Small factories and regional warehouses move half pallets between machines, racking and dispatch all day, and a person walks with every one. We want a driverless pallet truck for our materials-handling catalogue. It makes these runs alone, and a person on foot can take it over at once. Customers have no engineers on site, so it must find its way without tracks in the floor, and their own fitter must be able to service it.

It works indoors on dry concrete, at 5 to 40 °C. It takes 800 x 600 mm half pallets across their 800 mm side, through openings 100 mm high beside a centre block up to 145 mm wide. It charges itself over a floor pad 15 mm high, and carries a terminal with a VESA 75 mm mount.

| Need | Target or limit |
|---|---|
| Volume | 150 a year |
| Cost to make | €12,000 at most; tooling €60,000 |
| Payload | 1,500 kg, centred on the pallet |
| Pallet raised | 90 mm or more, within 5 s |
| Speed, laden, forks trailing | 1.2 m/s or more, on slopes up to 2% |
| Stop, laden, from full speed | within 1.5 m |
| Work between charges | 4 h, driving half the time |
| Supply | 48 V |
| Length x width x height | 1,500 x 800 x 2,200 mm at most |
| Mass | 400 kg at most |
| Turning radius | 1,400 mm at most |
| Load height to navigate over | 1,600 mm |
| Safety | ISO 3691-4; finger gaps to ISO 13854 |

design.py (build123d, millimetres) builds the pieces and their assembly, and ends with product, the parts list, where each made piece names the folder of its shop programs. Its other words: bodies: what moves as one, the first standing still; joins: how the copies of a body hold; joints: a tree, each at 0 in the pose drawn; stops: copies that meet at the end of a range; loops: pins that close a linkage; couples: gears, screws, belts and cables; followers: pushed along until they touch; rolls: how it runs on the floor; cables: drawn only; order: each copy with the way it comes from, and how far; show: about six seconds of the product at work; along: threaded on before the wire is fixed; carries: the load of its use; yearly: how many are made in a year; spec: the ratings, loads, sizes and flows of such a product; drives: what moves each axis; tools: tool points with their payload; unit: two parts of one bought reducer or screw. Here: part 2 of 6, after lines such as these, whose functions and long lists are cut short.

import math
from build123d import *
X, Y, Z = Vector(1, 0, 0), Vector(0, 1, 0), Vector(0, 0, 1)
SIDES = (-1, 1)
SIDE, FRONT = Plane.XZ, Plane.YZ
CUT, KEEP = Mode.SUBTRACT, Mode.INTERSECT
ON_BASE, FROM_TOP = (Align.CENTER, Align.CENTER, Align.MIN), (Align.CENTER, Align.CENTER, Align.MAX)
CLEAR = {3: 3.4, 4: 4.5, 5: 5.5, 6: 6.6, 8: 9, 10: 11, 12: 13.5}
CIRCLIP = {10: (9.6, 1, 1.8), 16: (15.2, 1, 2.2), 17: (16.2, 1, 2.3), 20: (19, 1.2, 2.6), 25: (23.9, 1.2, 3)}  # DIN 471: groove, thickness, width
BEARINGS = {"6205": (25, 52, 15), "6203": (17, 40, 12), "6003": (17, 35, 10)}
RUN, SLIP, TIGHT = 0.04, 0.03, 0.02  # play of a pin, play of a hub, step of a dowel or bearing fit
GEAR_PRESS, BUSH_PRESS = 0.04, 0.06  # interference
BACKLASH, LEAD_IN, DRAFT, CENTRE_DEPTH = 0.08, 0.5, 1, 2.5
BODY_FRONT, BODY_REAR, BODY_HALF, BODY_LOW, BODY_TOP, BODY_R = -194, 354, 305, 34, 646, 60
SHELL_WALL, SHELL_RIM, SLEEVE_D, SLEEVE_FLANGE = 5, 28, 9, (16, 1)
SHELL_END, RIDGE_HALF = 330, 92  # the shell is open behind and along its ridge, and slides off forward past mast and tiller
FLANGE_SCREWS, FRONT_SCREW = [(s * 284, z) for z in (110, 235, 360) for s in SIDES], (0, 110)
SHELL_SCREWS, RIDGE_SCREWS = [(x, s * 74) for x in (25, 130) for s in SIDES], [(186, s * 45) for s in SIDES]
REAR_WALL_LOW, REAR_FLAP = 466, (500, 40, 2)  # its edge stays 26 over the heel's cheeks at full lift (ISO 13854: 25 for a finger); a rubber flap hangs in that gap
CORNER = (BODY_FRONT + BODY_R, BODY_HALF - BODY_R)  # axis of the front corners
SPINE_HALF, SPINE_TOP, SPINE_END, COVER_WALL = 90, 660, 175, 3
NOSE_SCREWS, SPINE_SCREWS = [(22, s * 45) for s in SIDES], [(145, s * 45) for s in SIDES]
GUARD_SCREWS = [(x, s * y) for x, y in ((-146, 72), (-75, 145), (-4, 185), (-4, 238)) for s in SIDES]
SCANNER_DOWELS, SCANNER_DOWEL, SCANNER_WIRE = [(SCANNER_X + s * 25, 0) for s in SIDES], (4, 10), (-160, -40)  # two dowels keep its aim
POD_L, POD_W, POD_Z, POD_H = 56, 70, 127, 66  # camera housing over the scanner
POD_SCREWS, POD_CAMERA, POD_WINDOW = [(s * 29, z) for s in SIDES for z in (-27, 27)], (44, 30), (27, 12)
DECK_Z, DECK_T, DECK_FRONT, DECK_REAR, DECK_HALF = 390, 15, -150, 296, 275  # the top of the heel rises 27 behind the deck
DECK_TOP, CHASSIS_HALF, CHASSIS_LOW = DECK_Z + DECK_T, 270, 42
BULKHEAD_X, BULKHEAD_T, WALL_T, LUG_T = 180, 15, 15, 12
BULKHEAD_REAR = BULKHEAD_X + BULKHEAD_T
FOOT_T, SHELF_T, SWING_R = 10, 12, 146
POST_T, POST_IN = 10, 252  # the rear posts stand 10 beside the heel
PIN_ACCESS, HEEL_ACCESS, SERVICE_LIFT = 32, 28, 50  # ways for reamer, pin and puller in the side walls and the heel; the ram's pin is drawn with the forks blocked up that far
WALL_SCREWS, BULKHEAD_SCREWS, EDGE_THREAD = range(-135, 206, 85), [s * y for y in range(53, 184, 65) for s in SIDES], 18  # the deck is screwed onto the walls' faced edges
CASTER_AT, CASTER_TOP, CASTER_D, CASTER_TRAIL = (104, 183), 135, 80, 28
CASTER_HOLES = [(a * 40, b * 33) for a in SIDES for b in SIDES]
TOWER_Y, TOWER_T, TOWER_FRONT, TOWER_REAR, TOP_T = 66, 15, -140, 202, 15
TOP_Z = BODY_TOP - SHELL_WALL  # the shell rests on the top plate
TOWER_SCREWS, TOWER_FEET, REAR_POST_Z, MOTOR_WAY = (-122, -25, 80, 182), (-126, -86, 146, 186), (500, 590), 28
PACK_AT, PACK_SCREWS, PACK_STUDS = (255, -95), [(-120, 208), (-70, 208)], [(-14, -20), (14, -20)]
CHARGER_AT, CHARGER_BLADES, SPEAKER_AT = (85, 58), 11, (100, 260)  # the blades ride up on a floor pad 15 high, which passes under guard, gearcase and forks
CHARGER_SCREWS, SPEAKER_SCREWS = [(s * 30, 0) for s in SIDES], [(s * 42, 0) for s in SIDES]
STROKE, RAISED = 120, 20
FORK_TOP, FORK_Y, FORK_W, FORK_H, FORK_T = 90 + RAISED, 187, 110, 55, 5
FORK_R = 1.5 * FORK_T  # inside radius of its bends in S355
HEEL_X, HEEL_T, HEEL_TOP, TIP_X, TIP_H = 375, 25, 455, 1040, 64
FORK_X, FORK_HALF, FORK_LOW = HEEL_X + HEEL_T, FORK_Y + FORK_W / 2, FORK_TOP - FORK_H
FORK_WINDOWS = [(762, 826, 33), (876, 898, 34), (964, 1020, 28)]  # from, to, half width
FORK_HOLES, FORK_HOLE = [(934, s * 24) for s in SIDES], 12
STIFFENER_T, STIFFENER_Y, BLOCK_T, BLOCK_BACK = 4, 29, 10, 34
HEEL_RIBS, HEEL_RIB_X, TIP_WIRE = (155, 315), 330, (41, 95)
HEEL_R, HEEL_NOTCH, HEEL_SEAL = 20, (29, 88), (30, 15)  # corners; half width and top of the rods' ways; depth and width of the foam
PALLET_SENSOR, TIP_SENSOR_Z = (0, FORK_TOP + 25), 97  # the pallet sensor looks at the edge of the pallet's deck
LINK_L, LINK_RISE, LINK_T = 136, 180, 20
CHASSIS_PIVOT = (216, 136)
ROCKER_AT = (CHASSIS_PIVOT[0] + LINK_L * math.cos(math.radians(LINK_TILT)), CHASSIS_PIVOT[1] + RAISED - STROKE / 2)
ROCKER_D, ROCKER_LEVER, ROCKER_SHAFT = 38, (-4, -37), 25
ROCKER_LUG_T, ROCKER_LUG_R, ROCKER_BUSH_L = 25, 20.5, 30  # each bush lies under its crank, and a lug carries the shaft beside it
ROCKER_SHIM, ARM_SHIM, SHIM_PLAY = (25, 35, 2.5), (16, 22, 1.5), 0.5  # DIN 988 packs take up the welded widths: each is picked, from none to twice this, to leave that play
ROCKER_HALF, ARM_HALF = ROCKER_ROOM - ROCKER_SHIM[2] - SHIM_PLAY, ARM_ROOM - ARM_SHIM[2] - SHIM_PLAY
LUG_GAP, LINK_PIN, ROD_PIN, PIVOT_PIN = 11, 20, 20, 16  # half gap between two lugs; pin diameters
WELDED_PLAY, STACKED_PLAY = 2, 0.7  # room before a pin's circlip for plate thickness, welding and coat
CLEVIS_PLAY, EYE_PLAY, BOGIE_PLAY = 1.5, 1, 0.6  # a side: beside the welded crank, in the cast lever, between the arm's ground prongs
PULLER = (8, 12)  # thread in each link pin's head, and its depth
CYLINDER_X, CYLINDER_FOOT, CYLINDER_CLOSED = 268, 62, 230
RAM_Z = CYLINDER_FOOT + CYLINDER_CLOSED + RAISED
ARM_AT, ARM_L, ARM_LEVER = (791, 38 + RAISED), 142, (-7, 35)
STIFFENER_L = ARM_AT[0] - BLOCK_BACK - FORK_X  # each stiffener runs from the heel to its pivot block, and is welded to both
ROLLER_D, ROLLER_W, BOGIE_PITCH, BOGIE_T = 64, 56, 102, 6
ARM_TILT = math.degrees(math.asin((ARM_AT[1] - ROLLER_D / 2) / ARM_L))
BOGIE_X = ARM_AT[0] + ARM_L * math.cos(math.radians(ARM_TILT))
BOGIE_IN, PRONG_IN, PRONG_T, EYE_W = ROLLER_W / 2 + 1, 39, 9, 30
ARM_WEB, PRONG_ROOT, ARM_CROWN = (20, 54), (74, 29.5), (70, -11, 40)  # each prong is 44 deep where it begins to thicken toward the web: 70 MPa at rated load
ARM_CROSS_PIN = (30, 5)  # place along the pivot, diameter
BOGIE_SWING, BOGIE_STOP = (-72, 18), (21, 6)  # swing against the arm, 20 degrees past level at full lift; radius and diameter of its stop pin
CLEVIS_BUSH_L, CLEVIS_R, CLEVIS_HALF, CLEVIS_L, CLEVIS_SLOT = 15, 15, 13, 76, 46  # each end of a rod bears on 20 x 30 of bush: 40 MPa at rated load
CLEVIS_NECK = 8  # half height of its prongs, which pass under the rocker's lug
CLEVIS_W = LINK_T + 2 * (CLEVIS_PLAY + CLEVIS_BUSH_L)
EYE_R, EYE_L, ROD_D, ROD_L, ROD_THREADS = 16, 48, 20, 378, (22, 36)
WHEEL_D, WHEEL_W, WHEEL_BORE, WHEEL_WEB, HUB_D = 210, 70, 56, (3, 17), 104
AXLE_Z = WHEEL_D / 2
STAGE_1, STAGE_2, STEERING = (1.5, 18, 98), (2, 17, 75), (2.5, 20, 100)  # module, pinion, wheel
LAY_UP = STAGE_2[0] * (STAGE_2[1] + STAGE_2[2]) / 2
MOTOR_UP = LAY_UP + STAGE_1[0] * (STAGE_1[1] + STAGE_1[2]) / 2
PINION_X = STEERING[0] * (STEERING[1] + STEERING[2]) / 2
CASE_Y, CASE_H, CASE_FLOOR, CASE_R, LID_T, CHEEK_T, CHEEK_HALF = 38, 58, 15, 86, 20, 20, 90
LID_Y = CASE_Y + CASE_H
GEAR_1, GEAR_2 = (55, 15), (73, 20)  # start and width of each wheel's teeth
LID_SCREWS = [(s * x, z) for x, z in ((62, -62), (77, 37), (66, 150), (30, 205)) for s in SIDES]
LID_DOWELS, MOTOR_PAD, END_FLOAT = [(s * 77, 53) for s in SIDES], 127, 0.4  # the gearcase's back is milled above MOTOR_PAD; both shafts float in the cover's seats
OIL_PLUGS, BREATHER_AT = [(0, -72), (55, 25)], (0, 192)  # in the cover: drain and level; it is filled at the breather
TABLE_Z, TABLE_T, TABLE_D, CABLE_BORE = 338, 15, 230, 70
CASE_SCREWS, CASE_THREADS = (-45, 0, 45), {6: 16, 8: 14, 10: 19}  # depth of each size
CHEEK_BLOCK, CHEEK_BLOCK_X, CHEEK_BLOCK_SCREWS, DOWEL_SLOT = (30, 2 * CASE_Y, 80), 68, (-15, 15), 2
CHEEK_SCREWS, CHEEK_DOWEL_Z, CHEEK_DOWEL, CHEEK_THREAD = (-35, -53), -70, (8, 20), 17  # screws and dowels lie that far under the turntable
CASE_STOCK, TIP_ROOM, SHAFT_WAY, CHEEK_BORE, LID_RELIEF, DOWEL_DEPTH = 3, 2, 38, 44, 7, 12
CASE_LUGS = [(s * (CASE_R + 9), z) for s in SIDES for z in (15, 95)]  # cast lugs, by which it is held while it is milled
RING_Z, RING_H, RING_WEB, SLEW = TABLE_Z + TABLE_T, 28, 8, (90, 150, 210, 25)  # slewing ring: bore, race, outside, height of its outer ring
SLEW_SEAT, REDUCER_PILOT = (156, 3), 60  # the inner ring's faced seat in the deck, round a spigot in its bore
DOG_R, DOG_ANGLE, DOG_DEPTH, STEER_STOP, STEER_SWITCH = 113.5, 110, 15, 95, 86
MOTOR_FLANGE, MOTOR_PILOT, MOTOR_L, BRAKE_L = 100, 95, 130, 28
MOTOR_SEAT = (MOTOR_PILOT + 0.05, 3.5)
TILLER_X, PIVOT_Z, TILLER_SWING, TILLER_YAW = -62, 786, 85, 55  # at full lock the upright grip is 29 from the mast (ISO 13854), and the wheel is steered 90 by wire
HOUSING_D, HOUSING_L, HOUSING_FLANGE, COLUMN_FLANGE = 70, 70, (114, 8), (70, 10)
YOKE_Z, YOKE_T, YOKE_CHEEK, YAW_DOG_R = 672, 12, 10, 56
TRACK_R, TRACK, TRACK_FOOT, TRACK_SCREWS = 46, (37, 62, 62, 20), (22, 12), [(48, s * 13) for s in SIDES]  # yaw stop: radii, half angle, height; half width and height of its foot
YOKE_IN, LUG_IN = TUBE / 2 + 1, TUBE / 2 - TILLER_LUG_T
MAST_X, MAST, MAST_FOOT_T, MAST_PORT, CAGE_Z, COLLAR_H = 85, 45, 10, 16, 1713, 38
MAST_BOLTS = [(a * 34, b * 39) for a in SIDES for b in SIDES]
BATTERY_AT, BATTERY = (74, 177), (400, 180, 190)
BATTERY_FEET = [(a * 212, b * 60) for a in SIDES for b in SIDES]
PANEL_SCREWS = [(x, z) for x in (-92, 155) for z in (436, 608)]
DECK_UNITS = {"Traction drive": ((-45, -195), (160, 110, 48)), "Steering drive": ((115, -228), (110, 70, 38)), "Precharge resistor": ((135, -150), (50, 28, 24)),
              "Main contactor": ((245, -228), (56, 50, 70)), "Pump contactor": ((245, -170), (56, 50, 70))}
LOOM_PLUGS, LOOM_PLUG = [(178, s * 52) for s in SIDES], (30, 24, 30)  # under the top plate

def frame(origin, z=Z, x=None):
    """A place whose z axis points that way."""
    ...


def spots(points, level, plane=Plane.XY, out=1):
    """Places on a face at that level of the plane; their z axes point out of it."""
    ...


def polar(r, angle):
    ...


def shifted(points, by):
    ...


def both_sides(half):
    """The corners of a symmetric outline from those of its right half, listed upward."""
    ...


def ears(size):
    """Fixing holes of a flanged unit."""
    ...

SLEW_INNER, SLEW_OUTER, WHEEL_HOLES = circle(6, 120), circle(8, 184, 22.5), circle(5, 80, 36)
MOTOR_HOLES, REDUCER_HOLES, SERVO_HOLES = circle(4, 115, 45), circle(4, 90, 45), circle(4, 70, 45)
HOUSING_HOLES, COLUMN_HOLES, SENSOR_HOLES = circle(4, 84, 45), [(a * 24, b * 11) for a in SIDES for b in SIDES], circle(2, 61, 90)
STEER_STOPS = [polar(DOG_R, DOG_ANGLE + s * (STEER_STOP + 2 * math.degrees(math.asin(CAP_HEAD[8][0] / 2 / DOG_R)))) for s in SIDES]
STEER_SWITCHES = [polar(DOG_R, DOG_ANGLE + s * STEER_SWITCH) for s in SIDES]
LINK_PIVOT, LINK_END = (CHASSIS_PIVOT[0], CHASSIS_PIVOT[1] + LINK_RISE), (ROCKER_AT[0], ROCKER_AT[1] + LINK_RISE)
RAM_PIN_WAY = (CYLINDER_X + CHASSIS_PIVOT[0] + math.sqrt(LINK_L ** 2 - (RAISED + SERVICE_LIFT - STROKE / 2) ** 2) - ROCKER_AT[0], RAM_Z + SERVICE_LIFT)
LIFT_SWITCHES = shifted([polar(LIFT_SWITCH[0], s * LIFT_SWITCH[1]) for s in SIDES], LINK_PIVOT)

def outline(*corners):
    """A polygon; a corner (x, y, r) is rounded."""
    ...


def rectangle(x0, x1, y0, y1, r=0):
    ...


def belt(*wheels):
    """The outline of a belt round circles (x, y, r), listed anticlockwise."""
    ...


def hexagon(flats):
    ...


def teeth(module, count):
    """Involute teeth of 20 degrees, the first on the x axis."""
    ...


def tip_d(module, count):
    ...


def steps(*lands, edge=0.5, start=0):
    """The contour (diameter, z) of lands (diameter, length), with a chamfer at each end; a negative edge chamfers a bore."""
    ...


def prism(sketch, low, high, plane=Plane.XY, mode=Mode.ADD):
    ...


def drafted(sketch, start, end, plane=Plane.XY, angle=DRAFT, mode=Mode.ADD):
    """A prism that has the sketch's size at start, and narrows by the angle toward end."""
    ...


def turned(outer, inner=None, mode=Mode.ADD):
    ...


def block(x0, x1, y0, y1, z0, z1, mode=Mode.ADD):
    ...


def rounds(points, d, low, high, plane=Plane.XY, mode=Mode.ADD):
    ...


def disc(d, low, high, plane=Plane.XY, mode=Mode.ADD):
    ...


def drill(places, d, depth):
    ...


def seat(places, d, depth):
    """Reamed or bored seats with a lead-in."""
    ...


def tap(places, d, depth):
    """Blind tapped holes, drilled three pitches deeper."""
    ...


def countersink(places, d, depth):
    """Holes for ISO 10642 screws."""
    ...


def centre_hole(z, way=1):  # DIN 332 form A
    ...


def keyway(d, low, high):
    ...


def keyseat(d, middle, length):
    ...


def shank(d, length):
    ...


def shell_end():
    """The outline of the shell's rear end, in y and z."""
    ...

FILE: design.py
def make_camera_housing():
    """Its back lies at x = 0."""
    w, h = POD_CAMERA[0] / 2 + 0.2, POD_CAMERA[1] / 2 + 0.2
    with BuildPart() as part:
        prism(rectangle(-POD_W / 2, POD_W / 2, -POD_H / 2, POD_H / 2, 5), -POD_L, 0, FRONT)
        fillet(part.faces().sort_by(Axis.X)[0].edges(), 3)
        prism(rectangle(-w, w, -h, h), COVER_WALL - POD_L, 0, FRONT, CUT)
        for s in SIDES:
            prism(rectangle(-w, w, *sorted((s * (h + 2.5), s * (POD_H / 2 - COVER_WALL))), 2), COVER_WALL - POD_L, 0, FRONT, CUT)
            prism(rectangle(*sorted((s * (w + 2.5), s * (POD_W / 2 - COVER_WALL))), -21, 21, 2), COVER_WALL - POD_L, 0, FRONT, CUT)
        prism(rectangle(-POD_WINDOW[0] / 2, POD_WINDOW[0] / 2, -POD_WINDOW[1] / 2, POD_WINDOW[1] / 2, 2), -POD_L, COVER_WALL - POD_L, FRONT, CUT)
        drill(spots(POD_SCREWS, 0, FRONT), 2.8, 14)
    return part.part


def make_front_camera():
    w, h = POD_CAMERA[0] / 2, POD_CAMERA[1] / 2
    with BuildPart() as part:
        prism(rectangle(-w, w, -h, h, 1.5), COVER_WALL - POD_L, 0, FRONT)
        rounds([(s * 7, 0) for s in SIDES], 9, 1.5 - POD_L, COVER_WALL - POD_L, FRONT)
    return part.part


# Chassis: a weldment, and the deck and tower that are screwed on it

DECK_UNIT_HOLES = {name: shifted(ears(size), at) for name, (at, size) in DECK_UNITS.items()}
DECK_SCREWS = [(x, s * (CHASSIS_HALF - WALL_T / 2)) for x in WALL_SCREWS for s in SIDES] + [(BULKHEAD_X + BULKHEAD_T / 2, y) for y in BULKHEAD_SCREWS]
TOP_SCREWS, TOWER_FOOT_SCREWS = ([(x, s * (TOWER_Y + TOWER_T / 2)) for x in xs for s in SIDES] for xs in (TOWER_SCREWS, TOWER_FEET))


def deck_plate(pilot):
    """The deck before its seat is milled; pilot is the reducer's hole."""
    w = DECK_HALF
    with BuildPart() as part:
        prism(outline((DECK_FRONT, -w, 5), (DECK_REAR, -w, 10), (DECK_REAR, -62, 10), (234, -62, 10), (234, 62, 10), (DECK_REAR, 62, 10), (DECK_REAR, w, 10), (DECK_FRONT, w, 5)), 0, DECK_T)
        disc(CABLE_BORE, 0, DECK_T, mode=CUT)
        drill(spots(SLEW_INNER, DECK_T), CLEAR[12], DECK_T)
        drill(spots([(PINION_X, 0)], DECK_T), pilot, DECK_T)
        prism(belt(*[(x, y, 13) for x, y in shifted(PACK_STUDS, PACK_AT)]), 0, DECK_T, mode=CUT)  # way for the pump's cables
        drill(spots(shifted(REDUCER_HOLES, (PINION_X, 0)), DECK_T), 6, DECK_T)
        drill(spots(STEER_STOPS + STEER_SWITCHES + shifted(BATTERY_FEET, BATTERY_AT), DECK_T), 8, DECK_T)
        drill(spots(sum(DECK_UNIT_HOLES.values(), []), DECK_T), 5, DECK_T)
        countersink(spots(DECK_SCREWS, DECK_T) + spots(TOWER_FOOT_SCREWS, 0, out=-1), 8, DECK_T)
    return part.part


def make_deck():
    """A loose plate, never welded: the slewing ring's spigot and the reducer's bore are cut in one set-up, and so set the steering gears' centres."""
    (d, depth), spigot = SLEW_SEAT, SLEW[0] - SLIP
    with BuildPart() as part:
        add(deck_plate(REDUCER_PILOT + SLIP))
        turned([(d, 0), (d, depth)], [(spigot - 2 * LEAD_IN, 0), (spigot, LEAD_IN), (spigot, depth)], CUT)
        seat(spots([(PINION_X, 0)], 0, out=-1), REDUCER_PILOT + SLIP, DECK_T)
    return part.part


def make_bulkhead():
    w = CHASSIS_HALF - WALL_T
    with BuildPart() as part:
        prism(rectangle(-w, w, CHASSIS_LOW, DECK_Z), 0, BULKHEAD_T)
        drill(spots(PACK_SCREWS, BULKHEAD_T), CLEAR[10], BULKHEAD_T)
        drill(spots(shifted(CHARGER_SCREWS, CHARGER_AT), BULKHEAD_T), CLEAR[6], BULKHEAD_T)
        drill(spots(shifted(SPEAKER_SCREWS, SPEAKER_AT), BULKHEAD_T), 5, BULKHEAD_T)
        tap([frame((y, DECK_Z, BULKHEAD_T / 2), Y) for y in BULKHEAD_SCREWS], 8, EDGE_THREAD)
    return part.part


def make_side_wall():
    """Runs on past the bulkhead to shut in the lift linkage."""
    with BuildPart() as part:
        prism(outline((-25, CHASSIS_LOW), (SHELL_END - 30, CHASSIS_LOW), (SHELL_END, CHASSIS_LOW + 15), (SHELL_END, DECK_Z), (DECK_FRONT, DECK_Z), (DECK_FRONT, 350, 15), (-25, 260, 60)), 0, WALL_T)
        prism(rectangle(15, 145, 215, 330, 30), 0, WALL_T, mode=CUT)  # service window
        drill(spots([CHASSIS_PIVOT, LINK_PIVOT, RAM_PIN_WAY], WALL_T), PIN_ACCESS, WALL_T)
        prism(belt(*[(CYLINDER_X, z, PIN_ACCESS / 2) for z in (0, CYLINDER_FOOT)]), 0, WALL_T, mode=CUT)  # way to the cylinder's foot
        tap([frame((x, DECK_Z, WALL_T / 2), Y) for x in WALL_SCREWS], 8, EDGE_THREAD)
    return part.part


def make_rear_post():
    """Closes the slot beside the heel and carries the shell's flange; drawn for +y."""
    with BuildPart() as part:
        prism(shell_end(), -POST_T / 2, POST_T / 2)
        block(POST_IN, BODY_HALF, 0, REAR_WALL_LOW - 2, -POST_T, POST_T, KEEP)
        drill(spots(FLANGE_SCREWS[1::2], POST_T / 2), CLEAR[5], POST_T)
    return part.part


def make_front_post():
    """Holds the shell's front under the camera."""
    x, z = BODY_FRONT + SHELL_WALL, FRONT_SCREW[1]
    with BuildPart() as part:
        prism(outline((-165, CHASSIS_LOW), (-SWING_R - 2, CHASSIS_LOW), (-SWING_R - 2, z + 10, 20), (x, z + 10), (x, z - 10), (-165, 70, 20)), 0, LUG_T)
        tap([frame((x, z, LUG_T / 2), -X)], 6, 12)
    return part.part


def make_foot_plate():
    half = [(-166, 85, 20), (-90, 160, 20), (-30, 160, 10), (-30, CHASSIS_HALF, 0), (20, CHASSIS_HALF, 0), (20, SWING_R, 10)]
    with BuildPart() as part:
        prism(outline(*half, (0, SWING_R), (0, -SWING_R), *((x, -y, r) for x, y, r in reversed(half))), 0, FOOT_T)
        disc(2 * SWING_R, 0, FOOT_T, mode=CUT)
        prism(belt(*[(SCANNER_WIRE[0] + x, SCANNER_WIRE[1], 6) for x in (-10, 0)]), 0, FOOT_T, mode=CUT)  # way for the scanner's cable
        drill(spots(GUARD_SCREWS, FOOT_T), 6, FOOT_T)
    return part.part


def make_caster_shelf():
    x1, y1 = BULKHEAD_X - CASTER_AT[0], CHASSIS_HALF - WALL_T - CASTER_AT[1]
    with BuildPart() as part:
        prism(outline((-56, -49, 15), (x1, -49), (x1, y1), (-56, y1)), -SHELF_T / 2, SHELF_T / 2)
        drill(spots(CASTER_HOLES, SHELF_T / 2), 10, SHELF_T)
    return part.part


def make_link_rib():
    with BuildPart() as part:
        prism(outline((BULKHEAD_REAR, 90), (240, 112, 15), (240, 250, 20), (260, 272, 10), (260, 360, 10), (BULKHEAD_REAR, 360)), 0, LUG_T)
        seat(spots([CHASSIS_PIVOT, LINK_PIVOT], LUG_T), LINK_PIN, LUG_T)
        drill(spots(LIFT_SWITCHES, LUG_T), 8, LUG_T)
    return part.part


def make_cylinder_rib():
    end, top = CYLINDER_X + 22, CYLINDER_FOOT + 22
    with BuildPart() as part:
        prism(outline((BULKHEAD_REAR, CHASSIS_LOW), (end, CHASSIS_LOW, 18), (end, top, 20), (226, top, 12), (226, DECK_Z - 10, 10), (BULKHEAD_REAR, DECK_Z - 10)), 0, LUG_T)
        seat(spots([(CYLINDER_X, CYLINDER_FOOT)], LUG_T), LINK_PIN, LUG_T)
    return part.part


def make_tower_wall():
    top = TOP_Z - TOP_T
    with BuildPart() as part:
        prism(rectangle(TOWER_FRONT, TOWER_REAR, DECK_TOP, top), 0, TOWER_T)
        prism(rectangle(-70, 130, 432, 570, 20), 0, TOWER_T, mode=CUT)
        drill(spots(PANEL_SCREWS, TOWER_T), 6, TOWER_T)
        tap([frame((x, top, TOWER_T / 2), Y) for x in TOWER_SCREWS] + [frame((x, DECK_TOP, TOWER_T / 2), -Y) for x in TOWER_FEET], 8, EDGE_THREAD)
        tap([frame((TOWER_REAR, z, TOWER_T / 2), X) for z in REAR_POST_Z], 6, 12)
    return part.part


LOOM_SCREWS = [hole for at in LOOM_PLUGS for hole in shifted(ears(LOOM_PLUG), at)]


def make_top_plate():
    with BuildPart() as part:
        prism(rectangle(CORNER[0] - 4, 205, -SPINE_HALF, SPINE_HALF, 8), 0, TOP_T)
        drill(spots([(TILLER_X, 0)], TOP_T), HOUSING_D + 0.4, TOP_T)
        drill(spots([(MAST_X, 0)], TOP_T), 30, TOP_T)
        prism(belt(*[(x, 0, MOTOR_WAY) for x in (PINION_X, DECK_REAR)]), 0, TOP_T, mode=CUT)  # the steering motor lifts into it and comes out backward
        countersink(spots(TOP_SCREWS, TOP_T), 8, TOP_T)
        drill(spots(shifted(MAST_BOLTS, (MAST_X, 0)), TOP_T), 10, TOP_T)
        drill(spots(shifted(TRACK_SCREWS, (TILLER_X, 0)), TOP_T), CLEAR[8], TOP_T)
        drill(spots(SHELL_SCREWS + shifted(HOUSING_HOLES, (TILLER_X, 0)), TOP_T), 6, TOP_T)
        drill(spots(RIDGE_SCREWS, TOP_T), 5, TOP_T)
        drill(spots(SPINE_SCREWS + LOOM_SCREWS, TOP_T), 4, TOP_T)
        drill(spots(NOSE_SCREWS, TOP_T), 3, TOP_T)
    return part.part


def make_caster_plate():
    """Hangs from z = 0."""
    with BuildPart() as part:
        prism(rectangle(-50, 50, -43, 43, 8), -6, 0)
        disc(76, -16, -6)
        drill(spots(CASTER_HOLES, 0), CLEAR[10], 6)
    return part.part


def make_caster_fork():
    axle = (CASTER_TRAIL, CASTER_D / 2 - CASTER_TOP)
    with BuildPart() as part:
        disc(74, -26, -16.2)
        prism(belt((-18, -34, 9), (*axle, 12), (22, -34, 9)), -24, 24, SIDE)
        block(-60, 80, -19, 19, -CASTER_TOP, -30, CUT)
        rounds([(-4, 0)], 30, -52, -26)  # elastomer spring
        rounds([axle], 12, -26, 26, SIDE)
    return part.part


def wheel(d, width, bore):
    with BuildPart() as part:
        turned(steps((d, width), edge=3, start=-width / 2), steps((bore, width), edge=0, start=-width / 2))
    return part.part


# Fork frame weldment

FORK_L = TIP_X - FORK_T - FORK_X


FORK_PIVOT = (ARM_AT[0] - FORK_X, ARM_AT[1] - FORK_TOP)


def fork_side():
    (x, z), low, bogie = FORK_PIVOT, -FORK_H, BOGIE_X - FORK_X
    lug = [(x - 34, low, 20), (x - 14, z - 15, 12), (x + 14, z - 15, 12), (x + 34, low, 20)]
    arch = [(bogie - 70, low, 20), (bogie - 50, low + 7, 20), (FORK_L - 28, low + 7, 15), (FORK_L - 12, 4 - TIP_H, 6), (FORK_L, 4 - TIP_H)]
    return outline((0, 1), (0, low), *lug, *arch, (FORK_L, 1))


def fork_windows():
    with BuildSketch() as sketch:
        for x0, x1, half in FORK_WINDOWS:
            add(rectangle(x0 - FORK_X, x1 - FORK_X, -half, half, 4))
        with Locations(*shifted(FORK_HOLES, (-FORK_X, 0))):
            Circle(FORK_HOLE / 2)
    return sketch.sketch


def make_fork():
    """Its top lies at z = 0, its heel end at x = 0."""
    w, t = FORK_W / 2, FORK_T
    with BuildPart() as part:
        prism(outline((-w, -TIP_H - 6), (-w, 0, FORK_R + t), (w, 0, FORK_R + t), (w, -TIP_H - 6), (w - t, -TIP_H - 6), (w - t, -t, FORK_R), (t - w, -t, FORK_R), (t - w, -TIP_H - 6)), 0, FORK_L, FRONT)
        prism(fork_side(), -w, w, SIDE, KEEP)
        prism(fork_windows(), -t, 0, mode=CUT)
        rounds([FORK_PIVOT], PIVOT_PIN + 2, -w, w, SIDE, CUT)
    return part.part


def make_fork_stiffener():
    t, y0, y1, low = STIFFENER_T, STIFFENER_Y, FORK_W / 2 - FORK_T, -FORK_H
    with BuildPart() as part:
        prism(outline((y0, -FORK_T), (y0, low, 2 * t), (y1, low), (y1, low + t), (y0 + t, low + t, t), (y0 + t, -FORK_T)), -STIFFENER_L / 2, STIFFENER_L / 2, FRONT)
    return part.part


def make_pivot_block():
    with BuildPart() as part:
        prism(outline((-14, -15, 12), (14, -15, 12), (24, -3), (24, 30, 3), (-BLOCK_BACK, 30, 3), (-BLOCK_BACK, -3)), 0, BLOCK_T)
        disc(PIVOT_PIN + 2, 0, BLOCK_T, mode=CUT)
    return part.part


TIP_SCREWS = [(s * 12, TIP_SENSOR_Z - FORK_TOP) for s in SIDES]


def make_tip_plate():
    w = FORK_W / 2
    with BuildPart() as part:
        prism(outline((-w, -TIP_H, 3), (w, -TIP_H, 3), (w, 0, FORK_R + FORK_T), (-w, 0, FORK_R + FORK_T)), 0, FORK_T)
        drill(spots([(0, TIP_SENSOR_Z - FORK_TOP)], FORK_T), 10, FORK_T)  # the tip sensor looks through it
        countersink(spots(TIP_SCREWS, FORK_T), 3, FORK_T)
    return part.part


def make_tip_sensor():
    """Its face lies at z = 0, in the tip plate's coordinates."""
    z = TIP_SENSOR_Z - FORK_TOP
    with BuildPart() as part:
        prism(rectangle(-17, 17, z - 6, z + 6, 1.5), -14, 0)
        rounds([(0, z)], 8, 0, 2)
        drill(spots(TIP_SCREWS, 0), 3, 9)
    return part.part


def make_heel_plate():
    half, top = HEEL_NOTCH
    notches = [p for y in (-FORK_Y, FORK_Y) for p in ((y - half, FORK_LOW), (y - half, top, 6), (y + half, top, 6), (y + half, FORK_LOW))]
    with BuildPart() as part:
        prism(outline((-FORK_HALF, FORK_LOW), *notches, (FORK_HALF, FORK_LOW), (FORK_HALF, HEEL_TOP, HEEL_R), (-FORK_HALF, HEEL_TOP, HEEL_R)), 0, HEEL_T)
        drill(spots([(s * (FORK_Y - TIP_WIRE[0]), TIP_WIRE[1]) for s in SIDES], HEEL_T), 10, HEEL_T)
        drill(spots([PALLET_SENSOR], HEEL_T), 18, HEEL_T)
    return part.part


def make_heel_seal():
    """Foam round the heel's back, from cheek to cheek; it keeps fingers and dirt out of the gap to the rear wall."""
    (depth, width), low = HEEL_SEAL, HEEL_RIBS[1] + HEEL_T
    edge = lambda inset: outline(*both_sides([(FORK_HALF - inset, low), (FORK_HALF - inset, HEEL_TOP - inset, HEEL_R - inset)]))
    with BuildPart() as part:
        prism(edge(0), -depth, 0)
        prism(edge(width), -depth, 0, mode=CUT)
    return part.part


def make_pallet_sensor():
    """M18 x 1, its face at z = 0."""
    with BuildPart() as part:
        turned(steps((18, 36), (8, 6), edge=0.5))
    return part.part


def make_heel_cheek():
    x, z = ROCKER_AT
    with BuildPart() as part:
        prism(outline((HEEL_X, FORK_LOW), (HEEL_X, HEEL_RIBS[1] + HEEL_T), (HEEL_RIB_X, HEEL_RIBS[1] + HEEL_T), (HEEL_RIB_X, HEEL_RIBS[1], 30), (x - 28, LINK_END[1] + 10, 30), (x - 28, z - 28, 24)), 0, LUG_T)
        seat(spots([ROCKER_AT], LUG_T), ROCKER_SHAFT, LUG_T)
        drill(spots([LINK_END], LUG_T), HEEL_ACCESS, LUG_T)  # way to the link lugs; a blind grommet keeps fingers out
    return part.part


def make_rocker_lug():
    back = HEEL_X - ROCKER_AT[0]
    with BuildPart() as part:
        prism(belt((0, 0, ROCKER_LUG_R), (back, -12, 0), (back, 40, 0), (-12, 13, 26)), 0, ROCKER_LUG_T)
        seat(spots([(0, 0)], ROCKER_LUG_T), ROCKER_SHAFT, ROCKER_LUG_T)
    return part.part


def make_heel_rib():
    w = FORK_HALF - LUG_T
    with BuildPart() as part:
        prism(rectangle(HEEL_RIB_X, HEEL_X, -w, w), 0, HEEL_T)
        for s in SIDES:
            prism(belt(*[(x, s * (FORK_Y - TIP_WIRE[0]), 8) for x in (HEEL_X - 7, HEEL_X + 9)]), 0, HEEL_T, mode=CUT)  # ways for the tip sensors' cables
    return part.part


def make_link_lug():
    back = HEEL_X - LINK_END[0]
    with BuildPart() as part:
        prism(belt((0, 0, 20), (back, -30, 0), (back, 30, 0)), 0, LUG_T)
        seat(spots([(0, 0)], LUG_T), LINK_PIN, LUG_T)
    return part.part


def make_ram_bracket():
    x, z, low, high = CYLINDER_X, RAM_Z, HEEL_RIBS[0] + HEEL_T, HEEL_RIBS[1]
    with BuildPart() as part:
        prism(outline((HEEL_X, low), (HEEL_X, high), (HEEL_RIB_X - 8, high, 10), (x + 25, z + 22, 20), (x - 22, z + 22, 20), (x - 22, z - 22, 20), (x + 38, z - 24, 12), (HEEL_RIB_X, low)), 0, LUG_T)
        seat(spots([(x, z)], LUG_T), LINK_PIN, LUG_T)
        drill(spots([LINK_END], LUG_T), HEEL_ACCESS, LUG_T)  # one bar passes through all four link lugs
    return part.part


# Lift linkage

def pin_contour(d, grip, play, plate=0, head=4, rim=6, tail=3):
    """A headed pin with a DIN 471 groove; the head bears on z = 0. It is tight in the plate under its head, so that it turns only in its bush."""
    groove, thickness, _ = CIRCLIP[d]
    shaft = [(d + TIGHT, plate - 1), (d - RUN, grip + play - plate + 1)] if plate else [(d - RUN, grip + play)]
    return steps((d + rim, head), *shaft, (groove, thickness + 0.1), (d - RUN, tail), start=-head)


def turned_piece(outer, inner=None):
    with BuildPart() as part:
        turned(outer, inner)
    return part.part


def long_pin(shape):
    with BuildPart() as part:
        turned(shape)
        centre_hole(shape[-1][1])
    return part.part


LINK_GRIP, BOGIE_GRIP, YOKE_GRIP = 2 * (LUG_GAP + LUG_T), 2 * (BOGIE_IN + BOGIE_T), 2 * (YOKE_IN + YOKE_CHEEK)
LINK_PIN_SHAPE, ROD_PIN_SHAPE = pin_contour(LINK_PIN, LINK_GRIP, WELDED_PLAY, LUG_T), pin_contour(ROD_PIN, CLEVIS_W, STACKED_PLAY, head=3, tail=2)
ROLLER_AXLE_SHAPE = pin_contour(BEARINGS["6203"][0], BOGIE_GRIP, STACKED_PLAY, BOGIE_T, head=2.5, rim=5, tail=1.3)
ARM_PIN_SHAPE = steps((PIVOT_PIN - RUN, FORK_W), edge=1, start=-FORK_W / 2)
BOGIE_PIN_HALF, E_GROOVE = PRONG_IN + PRONG_T, 1.35  # DIN 6799 12
BOGIE_PIN_LAND = (PIVOT_PIN - RUN, BOGIE_PIN_HALF - BOGIE_IN + 0.1)
BOGIE_PIN_SHAPE = steps(BOGIE_PIN_LAND, (12, E_GROOVE), (PIVOT_PIN - RUN, 2 * (BOGIE_IN - E_GROOVE - 0.1)), (12, E_GROOVE), BOGIE_PIN_LAND, edge=1, start=-BOGIE_PIN_HALF)
BUSH_FLANGE = PRONG_IN - BOGIE_IN - BOGIE_T - BOGIE_PLAY
BOGIE_BUSH_SHAPE = steps((26, BUSH_FLANGE), (20 + BUSH_PRESS, PRONG_T), start=-BUSH_FLANGE), steps((PIVOT_PIN + RUN, BUSH_FLANGE + PRONG_T), edge=-0.4, start=-BUSH_FLANGE)
ROCKER_TUBE_SHAPE = steps((ROCKER_D, 2 * ROCKER_HALF), start=-ROCKER_HALF), steps((28, ROCKER_BUSH_L), (26, 2 * (ROCKER_HALF - ROCKER_BUSH_L)), (28, ROCKER_BUSH_L), edge=-0.5, start=-ROCKER_HALF)
ROCKER_GRIP, ROCKER_SHAFT_END = 2 * (FORK_HALF + ROCKER_SHIM[2] + SHIM_PLAY), [(ROCKER_SHAFT - RUN, 2), (CIRCLIP[ROCKER_SHAFT][0], CIRCLIP[ROCKER_SHAFT][1] + 0.1)]
ROCKER_SHAFT_SHAPE = steps(*ROCKER_SHAFT_END, (ROCKER_SHAFT - RUN, ROCKER_GRIP), *ROCKER_SHAFT_END[::-1], start=-ROCKER_GRIP / 2 - sum(length for _, length in ROCKER_SHAFT_END))
ROD_SHAPE = steps((16, ROD_THREADS[0] - 4), (13, 4), (ROD_D, ROD_L - sum(ROD_THREADS)), (13, 4), (16, ROD_THREADS[1] - 4), edge=1.5)


def make_link_pin():
    with BuildPart() as part:
        turned(LINK_PIN_SHAPE)
        tap([frame(Z * LINK_PIN_SHAPE[0][1], -Z)], *PULLER)
    return part.part


def make_rod_pin():
    return turned_piece(ROD_PIN_SHAPE)


def make_arm_pin():
    with BuildPart() as part:
        turned(ARM_PIN_SHAPE)
        rounds([(0, ARM_CROSS_PIN[0])], ARM_CROSS_PIN[1], -PIVOT_PIN, PIVOT_PIN, SIDE, CUT)
    return part.part


def make_bogie_pin():
    return turned_piece(BOGIE_PIN_SHAPE)


def make_roller_axle():
    return long_pin(ROLLER_AXLE_SHAPE)


def make_bogie_bush():
    return turned_piece(*BOGIE_BUSH_SHAPE)


def make_rocker_tube():
    return turned_piece(*ROCKER_TUBE_SHAPE)


def make_push_rod():
    return turned_piece(ROD_SHAPE)


def make_rocker_shaft():
    return turned_piece(ROCKER_SHAFT_SHAPE)


def make_rocker_crank():
    with BuildPart() as part:
        prism(belt((0, 0, 27), (-LINK_L, 0, 19), (*ROCKER_LEVER, EYE_R)), 0, LINK_T)
        disc(ROCKER_D + 0.3, 0, LINK_T, mode=CUT)
        seat(spots([(-LINK_L, 0)], LINK_T), LINK_PIN + 3, LINK_T)
        seat(spots([ROCKER_LEVER], LINK_T), ROD_PIN, LINK_T)
    return part.part


def make_upper_link():
    ends = [(0, 0), (-LINK_L, 0)]
    with BuildPart() as part:
        prism(rectangle(-LINK_L, 0, -15, 15), 0, LINK_T)
        rounds(ends, 38, 0, LINK_T)
        seat(spots(ends, LINK_T), LINK_PIN + 3, LINK_T)
    return part.part

def clevis_outline():
    half = [(-CLEVIS_R, CLEVIS_R, CLEVIS_R - 0.5), (5, CLEVIS_R, 12), (15, CLEVIS_NECK, 8.5), (44, CLEVIS_NECK, 8.5), (50, CLEVIS_HALF, 8.5), (CLEVIS_L, CLEVIS_HALF, 0)]
    return outline(*((x, -y, r) for x, y, r in half), *reversed(half))


def clevis_slot():
    w = LINK_T / 2 + CLEVIS_PLAY
    return outline((-30, -w), (CLEVIS_SLOT, -w, 6.5), (CLEVIS_SLOT, w, 6.5), (-30, w))


def make_rod_clevis():
    """The pin lies on z, the rod along +x."""
    with BuildPart() as part:
        prism(clevis_outline(), -CLEVIS_W / 2, CLEVIS_W / 2)
        prism(clevis_slot(), -CLEVIS_R, CLEVIS_R, SIDE, CUT)
        seat(spots([(0, 0)], CLEVIS_W / 2), ROD_PIN + 3, CLEVIS_W)
        drill([frame((CLEVIS_L, 0, 0), X)], 16, CLEVIS_L - CLEVIS_SLOT + 6)
    return part.part


def eye_outline():
    half = [(EYE_R, EYE_R, EYE_R - 0.5), (-7, EYE_R, 14), (-16, 11, 8.5), (-EYE_L, 11, 0)]
    return outline(*half, *((x, -y, r) for x, y, r in reversed(half)))


def make_rod_eye():
    """The pin lies on z, the rod along -x."""
    with BuildPart() as part:
        prism(eye_outline(), -EYE_W / 2, EYE_W / 2)
        seat(spots([(0, 0)], EYE_W / 2), ROD_PIN + 3, EYE_W)
        tap([frame((-EYE_L, 0, 0), -X)], 16, ROD_THREADS[0] + 1)
    return part.part


BOGIE_STOP_AT = frame((ARM_L - BOGIE_STOP[0], PRONG_IN + PRONG_T, 0), Y)


def wheel_arm_casting(stock=0):
    """The pivot lies on y, the bogie pin at x = ARM_L; stock lies on the hub's sides and inside the prongs' eyes."""
    gap, out, (near, far) = EYE_W / 2 + EYE_PLAY, PRONG_IN + PRONG_T, ARM_WEB
    half = [(-16, gap, 0), (-16, ARM_HALF, 0), (30, ARM_HALF, 10), (48, out, 10), (ARM_L + 16, out, 0), (ARM_L + 16, PRONG_IN, 0), (PRONG_ROOT[0], PRONG_IN, 20), (far, PRONG_ROOT[1], 4)]
    with BuildPart() as part:
        prism(outline(*half, *((x, -y, r) for x, y, r in reversed(half)), (near, -gap, 4), (near, gap, 4)), -20, 32)
        prism(belt((0, 0, 15), (ARM_L, 0, 15), ARM_CROWN), -out, out, SIDE, KEEP)
        for s in SIDES:
            prism(belt((ARM_LEVER[0], 0, CLEVIS_R), (30, 4, 10), (*ARM_LEVER, CLEVIS_R)), *sorted((s * gap, s * CLEVIS_W / 2)), SIDE)
            for x, y in ((0, ARM_HALF), (ARM_L, PRONG_IN)) if stock else ():
                rounds([(x, 0)], 28, s * y - stock, s * y + stock, SIDE)
    return part.part


def make_wheel_arm():
    with BuildPart() as part:
        add(wheel_arm_casting())
        disc(PIVOT_PIN, -FORK_W / 2, FORK_W / 2, SIDE, CUT)
        rounds([ARM_LEVER], ROD_PIN, -FORK_W / 2, FORK_W / 2, SIDE, CUT)
        rounds([(ARM_L, 0)], 20, -FORK_W / 2, FORK_W / 2, SIDE, CUT)
        rounds([(0, ARM_CROSS_PIN[0])], ARM_CROSS_PIN[1], -20, 20, mode=CUT)
        drill([BOGIE_STOP_AT], BOGIE_STOP[1] - TIGHT, PRONG_T)
    return part.part


def make_bogie_plate():
    axles = [(s * BOGIE_PITCH / 2, 0) for s in SIDES]
    with BuildPart() as part:
        prism(outline((-BOGIE_PITCH / 2 - 15, -14, 13), (0, -21, 40), (BOGIE_PITCH / 2 + 15, -14, 13), (BOGIE_PITCH / 2 + 15, 14, 13), (10, 30, 30), (-26, 30, 24), (-BOGIE_PITCH / 2 - 15, 14, 11)), 0, BOGIE_T)
        with BuildSketch():
            with BuildLine() as path:
                CenterArc((0, 0), BOGIE_STOP[0], 180 - ARM_TILT + BOGIE_SWING[0], BOGIE_SWING[1] - BOGIE_SWING[0])
            SlotArc(path.edges()[0], BOGIE_STOP[1] + 0.3)
        extrude(amount=BOGIE_T, mode=CUT)
        seat(spots([(0, 0)], BOGIE_T), PIVOT_PIN, BOGIE_T)
        seat(spots(axles, BOGIE_T), BEARINGS["6203"][0], BOGIE_T)
    return part.part


def make_load_roller():
    _, bore, width = BEARINGS["6203"]
    with BuildPart() as part:
        turned(steps((ROLLER_D, ROLLER_W), edge=2.5, start=-ROLLER_W / 2), steps((bore - TIGHT, width), (34, ROLLER_W - 2 * width), (bore - TIGHT, width), edge=-0.5, start=-ROLLER_W / 2))
    return part.part


def make_cylinder_barrel():
    """Its foot pin lies on y."""
    with BuildPart() as part:
        turned(steps((56, 174), edge=2, start=26))
        prism(belt((0, 0, 18), (18, 27, 0), (-18, 27, 0)), -LINK_T / 2, LINK_T / 2, SIDE)
        block(10, 32, -49, -14, 32, 52)  # G1/4 port
        turned(steps((45, STROKE + 30), (30.1, 16), edge=0, start=34), mode=CUT)
        disc(LINK_PIN + TIGHT, -LINK_T, LINK_T, SIDE, CUT)
    return part.part


def make_cylinder_ram():
    """Its eye lies on y."""
    with BuildPart() as part:
        turned(steps((44.9, 30), (30, CYLINDER_CLOSED - 84), edge=0, start=34 - CYLINDER_CLOSED)[:-1] + [(30, -27)])
        prism(belt((0, 0, 18), (-11, -28, 0), (11, -28, 0)), -LINK_T / 2, LINK_T / 2, SIDE)
        disc(LINK_PIN + TIGHT, -LINK_T, LINK_T, SIDE, CUT)
    return part.part


def make_power_pack():
    back = BULKHEAD_REAR - PACK_AT[0]
    with BuildPart() as part:
        turned(steps((88, 120), edge=5, start=60))  # tank
        block(back, 45, -45, 45, 180, 235)  # manifold with relief and check valves
        turned(steps((84, 135), edge=4, start=235))  # motor
        rounds(PACK_STUDS, 8, 370, 378)
        rounds([(-15, 208)], 30, 45, 60, FRONT)  # lowering valve
        block(-48, -32, 45, 63, 205, 222)  # G1/4 elbow
        drill(spots(shifted(PACK_SCREWS, (-PACK_AT[1], 0)), back, FRONT, -1), 10, 20)
    return part.part


def make_charge_contacts():
    """Its back lies at x = 0; the sprung blades give 15."""
    low = CHARGER_BLADES - CHARGER_AT[1]
    with BuildPart() as part:
        prism(rectangle(0, 52, -45, 45, 4), -22, 16)
        for s in SIDES:
            prism(outline((2, -22), (2, low + 14), (20, low, 6), (32, low, 6), (50, low + 14), (50, -22)), s * 22 - 12, s * 22 + 12, SIDE)
        rounds([(30, s * 14) for s in SIDES], 8, 16, 24)
        drill(spots(CHARGER_SCREWS, 0, FRONT, -1), 6, 14)
    return part.part


def make_speaker():
    with BuildPart() as part:
        prism(belt(*[(x, 0, 9) for x, _ in SPEAKER_SCREWS]), 0, 3)
        turned([(66, 0), (66, 32), (60, 36)])
        turned([(20, 24), (54, 36)], mode=CUT)
        drill(spots(SPEAKER_SCREWS, 3), CLEAR[5], 3)
    return part.part


# Steer-drive unit. Shafts and cases have their z along the axle.

WHEEL_BEARING, LAY_BEARING = BEARINGS["6205"], BEARINGS["6003"]
SEAL, SEAL_LEAD_IN, SHAFT_COLLAR = (35, 47, 7), 4, 32  # DIN 3760; a 20 degree cone leads the lip onto its land
SPACER_T = CASE_Y - WHEEL_W / 2
SHAFT_Y, LAYSHAFT_Y = -CASE_Y - WHEEL_BEARING[2], CASE_Y + CASE_FLOOR - LAY_BEARING[2]
SEAL_CONE = [(SHAFT_COLLAR, WHEEL_W / 2), (SEAL[0], WHEEL_W / 2 + SEAL_LEAD_IN)]
WHEEL_SHAFT_SHAPE = [*steps((25.01, WHEEL_BEARING[2]), (28 - SLIP, CASE_Y + WHEEL_W / 2), edge=1, start=SHAFT_Y)[:-2], (28 - SLIP, WHEEL_W / 2), *SEAL_CONE, (SEAL[0], CASE_Y + CASE_FLOOR),
                     (SHAFT_COLLAR, CASE_Y + CASE_FLOOR), (SHAFT_COLLAR, GEAR_2[0]), (28 + GEAR_PRESS, GEAR_2[0]), *steps((28 + GEAR_PRESS, LID_Y - GEAR_2[0]), (25.01, WHEEL_BEARING[2]), edge=1, start=GEAR_2[0])[2:]]
WHEEL_KEYS = [(0, 56), (GEAR_2[0] + GEAR_2[1] / 2, 18)]  # middle, length
LAY_TEETH = (GEAR_2[0] - 1, GEAR_2[1] + 2)
LAYSHAFT_SHAPE = steps((17.01, LAY_BEARING[2]), (20 + GEAR_PRESS, LAY_TEETH[0] - CASE_Y - CASE_FLOOR), (tip_d(*STAGE_2[:2]), LAY_TEETH[1]), (22, LID_Y - sum(LAY_TEETH)), (17.01, LAY_BEARING[2]), start=LAYSHAFT_Y)
LAY_KEY = (GEAR_1[0] + GEAR_1[1] / 2, 14)
LAY_BOSS = (32, LAY_TEETH[0] - sum(GEAR_1))
LAY_GEAR_SHAPE = steps((tip_d(STAGE_1[0], STAGE_1[2]), GEAR_1[1]), LAY_BOSS, edge=0), steps((20, LAY_TEETH[0] - GEAR_1[0]), edge=-0.5)
FINAL_GEAR_SHAPE = steps((tip_d(STAGE_2[0], STAGE_2[2]), GEAR_2[1]), edge=0), steps((28, GEAR_2[1]), edge=-0.5)
MOTOR_PINION_SHAPE = steps((tip_d(*STAGE_1[:2]), GEAR_1[1] + 2), edge=0), steps((12, GEAR_1[1] + 2), edge=-0.5)
STEER_PINION_SHAPE = steps((tip_d(*STEERING[:2]), RING_H), edge=0), steps((20, RING_H), edge=-0.5)
RING_GEAR_SHAPE = steps((tip_d(STEERING[0], STEERING[2]), RING_H), edge=0), steps((160, RING_WEB), (SLEW[2] + 0.1, RING_H - RING_WEB), edge=-1)
WHEEL_HUB_SHAPE = (steps((48, WHEEL_W / 2), (WHEEL_BORE - 2 * SLIP, WHEEL_WEB[1]), (HUB_D, WHEEL_W / 2 - WHEEL_WEB[1]), edge=1, start=-WHEEL_W / 2),
                   steps((28, WHEEL_W), edge=-1, start=-WHEEL_W / 2))
PINION_END = sum(GEAR_1) + 1
SPACER_SHAPE = steps((33, SPACER_T), edge=0.3), steps((28.1, SPACER_T), edge=0)


def gear(shape, module, count, bore, boss=None):
    """Teeth from z = 0; a boss (diameter, length) stands on them."""
    length = shape[0][-1][1]
    with BuildPart() as part:
        prism(teeth(module, count), 0, length - (boss[1] if boss else 0))
        if boss:
            disc(boss[0], length - boss[1], length)
        turned(shape[1], mode=CUT)
        keyway(bore, 0, length)
    return part.part


def make_motor_pinion():
    return gear(MOTOR_PINION_SHAPE, *STAGE_1[:2], 12)


def make_lay_gear():
    return gear(LAY_GEAR_SHAPE, STAGE_1[0], STAGE_1[2], 20, LAY_BOSS)


def make_final_gear():
    return gear(FINAL_GEAR_SHAPE, STAGE_2[0], STAGE_2[2], 28)


def make_steering_pinion():
    return gear(STEER_PINION_SHAPE, *STEERING[:2], 20)


def make_ring_gear():
    with BuildPart() as part:
        prism(teeth(STEERING[0], STEERING[2]), 0, RING_H)
        turned(RING_GEAR_SHAPE[1], mode=CUT)
        drill(spots(SLEW_OUTER, RING_WEB), CLEAR[8], RING_WEB)
        tap(spots([polar(DOG_R, DOG_ANGLE)], RING_H), 8, DOG_DEPTH)
    return part.part


def make_layshaft():
    with BuildPart() as part:
        turned(LAYSHAFT_SHAPE)
        prism(teeth(*STAGE_2[:2]), LAYSHAFT_Y - 1, LID_Y + LID_T, mode=KEEP)
        keyseat(20, *LAY_KEY)
    return part.part


def make_wheel_shaft():
    with BuildPart() as part:
        turned(WHEEL_SHAFT_SHAPE)
        centre_hole(SHAFT_Y, -1)
        for middle, length in WHEEL_KEYS:
            keyseat(28, middle, length)
    return part.part


def make_wheel_hub():
    with BuildPart() as part:
        turned(*WHEEL_HUB_SHAPE)
        rounds(WHEEL_HOLES, 10, WHEEL_WEB[1], WHEEL_W / 2, mode=CUT)
        keyway(28, -WHEEL_W / 2, WHEEL_W / 2)
    return part.part


def make_drive_wheel():
    """Its bore passes over the bearing in the cheek."""
    w, (low, high) = WHEEL_W / 2, WHEEL_WEB
    with BuildPart() as part:
        turned(steps((WHEEL_D, WHEEL_W), edge=3, start=-w), [(150, -w), (142, low), (WHEEL_BORE, low), (WHEEL_BORE, high - 1), (WHEEL_BORE + 2, high), (146, high), (150, w)])
        rounds(WHEEL_HOLES, CLEAR[10], low, high, mode=CUT)
    return part.part


def make_shaft_spacer():
    return turned_piece(*SPACER_SHAPE)


def case_outline(stock=CASE_STOCK):
    top = TABLE_Z - AXLE_Z + stock
    with BuildSketch() as sketch:
        add(outline((-CASE_R, 0), (CASE_R, 0), (CASE_R, 125, 40), (60, top, 4), (-60, top, 4), (-CASE_R, 125, 40)))
        Circle(CASE_R)
        with Locations(*LID_SCREWS[:2]):
            Circle(8)
        fillet([v for v in sketch.vertices() if v.Y < -20], 12)
    return sketch.sketch


GEAR_ROOMS = [(0, tip_d(STAGE_2[0], STAGE_2[2]) / 2 + TIP_ROOM), (LAY_UP, tip_d(STAGE_1[0], STAGE_1[2]) / 2 + TIP_ROOM), (MOTOR_UP, 22)]  # height, radius


def gear_room(stock=0):
    """The gearcase's hollow, whose walls and floor are milled in one set-up with the layshaft's seat."""
    with BuildSketch() as sketch:
        for up, r in GEAR_ROOMS:
            with Locations((0, up)):
                Circle(r - stock)
        fillet([v for v in sketch.vertices() if all(abs(v.Y - up) > 1 for up, _ in GEAR_ROOMS)], 6 + stock)
    return sketch.sketch


def gearcase_casting(stock=0):
    """Sand cast, parted at its back; stock lies in the hollow, on the cover's face and under motor and cheek blocks."""
    with BuildPart() as part:
        drafted(case_outline(), 0, CASE_H + CASE_STOCK)
        for x, z in CASE_LUGS:
            drafted(belt((x, z, 10), (0.8 * x, z, 10)), 0, CASE_FLOOR)
        drafted(gear_room(CASE_STOCK), CASE_FLOOR + CASE_STOCK, CASE_H + CASE_STOCK, angle=-DRAFT, mode=CUT)
        if stock:
            drafted(case_outline() & rectangle(-CASE_R, CASE_R, MOTOR_PAD, TABLE_Z), 0, -stock, angle=5)
        else:
            split(bisect_by=Plane.XY.offset(CASE_H), keep=Keep.BOTTOM)
    return part.part


def make_gearcase():
    top = TABLE_Z - AXLE_Z
    with BuildPart() as part:
        add(gearcase_casting())
        prism(gear_room(), CASE_FLOOR, CASE_H, mode=CUT)
        block(-CASE_R, CASE_R, top, top + 10, 0, CASE_H, CUT)  # milled seat for the turntable
        seat(spots([(0, 0)], 0, out=-1), SEAL[1], SEAL[2])
        rounds([(0, 0), (0, MOTOR_UP)], SHAFT_WAY, 0, CASE_FLOOR, mode=CUT)
        rounds(CASE_LUGS, CLEAR[6], 0, CASE_FLOOR, mode=CUT)
        seat(spots([(0, LAY_UP)], CASE_FLOOR), LAY_BEARING[1], LAY_BEARING[2])
        drill(spots([(0, LAY_UP)], CASE_FLOOR), LAY_BEARING[1] - LID_RELIEF, LAY_BEARING[2] + 1)
        seat(spots([(0, MOTOR_UP)], 0, out=-1), *MOTOR_SEAT)
        tap(spots(shifted(MOTOR_HOLES, (0, MOTOR_UP)), 0, out=-1), 8, CASE_THREADS[8])
        drill(spots(CHEEK_DOWELS, 0, out=-1), CHEEK_DOWEL[0] + TIGHT, DOWEL_DEPTH)
        tap(spots(LID_SCREWS, CASE_H), 6, CASE_THREADS[6])
        drill(spots(LID_DOWELS, CASE_H), 6, DOWEL_DEPTH)
        tap([frame((x, top, CASE_H / 2), Y) for x in CASE_SCREWS], 10, CASE_THREADS[10])
    return part.part


LID_SEATS = [(up, outside, width + END_FLOAT) for up, (_, outside, width) in ((0, WHEEL_BEARING), (LAY_UP, LAY_BEARING))]  # height, diameter, depth


def make_gearcase_cover():
    with BuildPart() as part:
        prism(case_outline(0), 0, LID_T)
        for up, bore, depth in LID_SEATS:
            seat(spots([(0, up)], 0, out=-1), bore, depth)
            drill(spots([(0, up)], 0, out=-1), bore - LID_RELIEF, depth + 1)
        countersink(spots(LID_SCREWS, LID_T), 6, LID_T)
        drill(spots(LID_DOWELS, 0, out=-1), 6 + TIGHT, DOWEL_DEPTH)
        drill(spots([*OIL_PLUGS, BREATHER_AT], LID_T), 8, LID_T)
    return part.part


def make_breather():
    with BuildPart() as part:
        turned([*shank(8, 8), (8, 0), (10, 0), (10, 10), (8, 11)])
        prism(hexagon(12), 0, 5)
    return part.part


CHEEK_HOLES = [(s * CHEEK_BLOCK_X, TABLE_Z - AXLE_Z + z) for s in SIDES for z in CHEEK_SCREWS]
CHEEK_DOWELS, CHEEK_BLOCKS = [(s * CHEEK_BLOCK_X, TABLE_Z - AXLE_Z + CHEEK_DOWEL_Z) for s in SIDES], [(s * CHEEK_BLOCK_X, 0) for s in SIDES]


def dowel_slot():
    x, z = CHEEK_DOWELS[1]
    return belt(*[(x + s * DOWEL_SLOT / 2, z, (CHEEK_DOWEL[0] + TIGHT) / 2) for s in SIDES])


def make_wheel_cheek():
    """Comes off sideways to change the wheel. One dowel in a round hole and one in a slot bring its bearing back in line, whatever their pitch."""
    top, notch = TABLE_Z - AXLE_Z - 1, MOTOR_FLANGE / 2 + 2
    with BuildPart() as part:
        prism(outline(*both_sides([(36, -40, 36), (CHEEK_HALF, 140, 60), (CHEEK_HALF, top), (notch, top), (notch, MOTOR_UP - notch, 8)])), 0, CHEEK_T)
        seat(spots([(0, 0)], CHEEK_T), WHEEL_BEARING[1], WHEEL_BEARING[2])
        disc(CHEEK_BORE, 0, CHEEK_T, mode=CUT)
        drill(spots(CHEEK_HOLES, CHEEK_T), CLEAR[8], CHEEK_T)
        drill(spots(CHEEK_DOWELS[:1], CHEEK_T), CHEEK_DOWEL[0] + TIGHT, DOWEL_DEPTH)
        prism(dowel_slot(), CHEEK_T - DOWEL_DEPTH, CHEEK_T, mode=CUT)
    return part.part


def make_cheek_block():
    """Hangs from z = 0, and spans from the cheek to the gearcase. Both its dowels stand in one hole, and place it before its screws are tightened."""
    width, length, height = CHEEK_BLOCK
    with BuildPart() as part:
        Box(width, length, height, align=FROM_TOP)
        tap(spots([(0, y) for y in CHEEK_BLOCK_SCREWS], 0), 10, CASE_THREADS[10])
        tap([frame((0, -length / 2, z), -Y) for z in CHEEK_SCREWS], 8, CHEEK_THREAD)
        drill([frame((0, -length / 2, CHEEK_DOWEL_Z), -Y)], CHEEK_DOWEL[0] - TIGHT, length)
    return part.part


TABLE_SCREWS, BLOCK_SCREWS = [(x, CASE_Y + CASE_H / 2) for x in CASE_SCREWS], [(x, y) for x, _ in CHEEK_BLOCKS for y in CHEEK_BLOCK_SCREWS]


def make_turntable():
    with BuildPart() as part:
        disc(TABLE_D, 0, TABLE_T)
        disc(CABLE_BORE, 0, TABLE_T, mode=CUT)
        countersink(spots(TABLE_SCREWS, TABLE_T), 10, TABLE_T)
        drill(spots(BLOCK_SCREWS, TABLE_T), CLEAR[10], TABLE_T)
        drill(spots(SLEW_OUTER, TABLE_T), 8, TABLE_T)
    return part.part
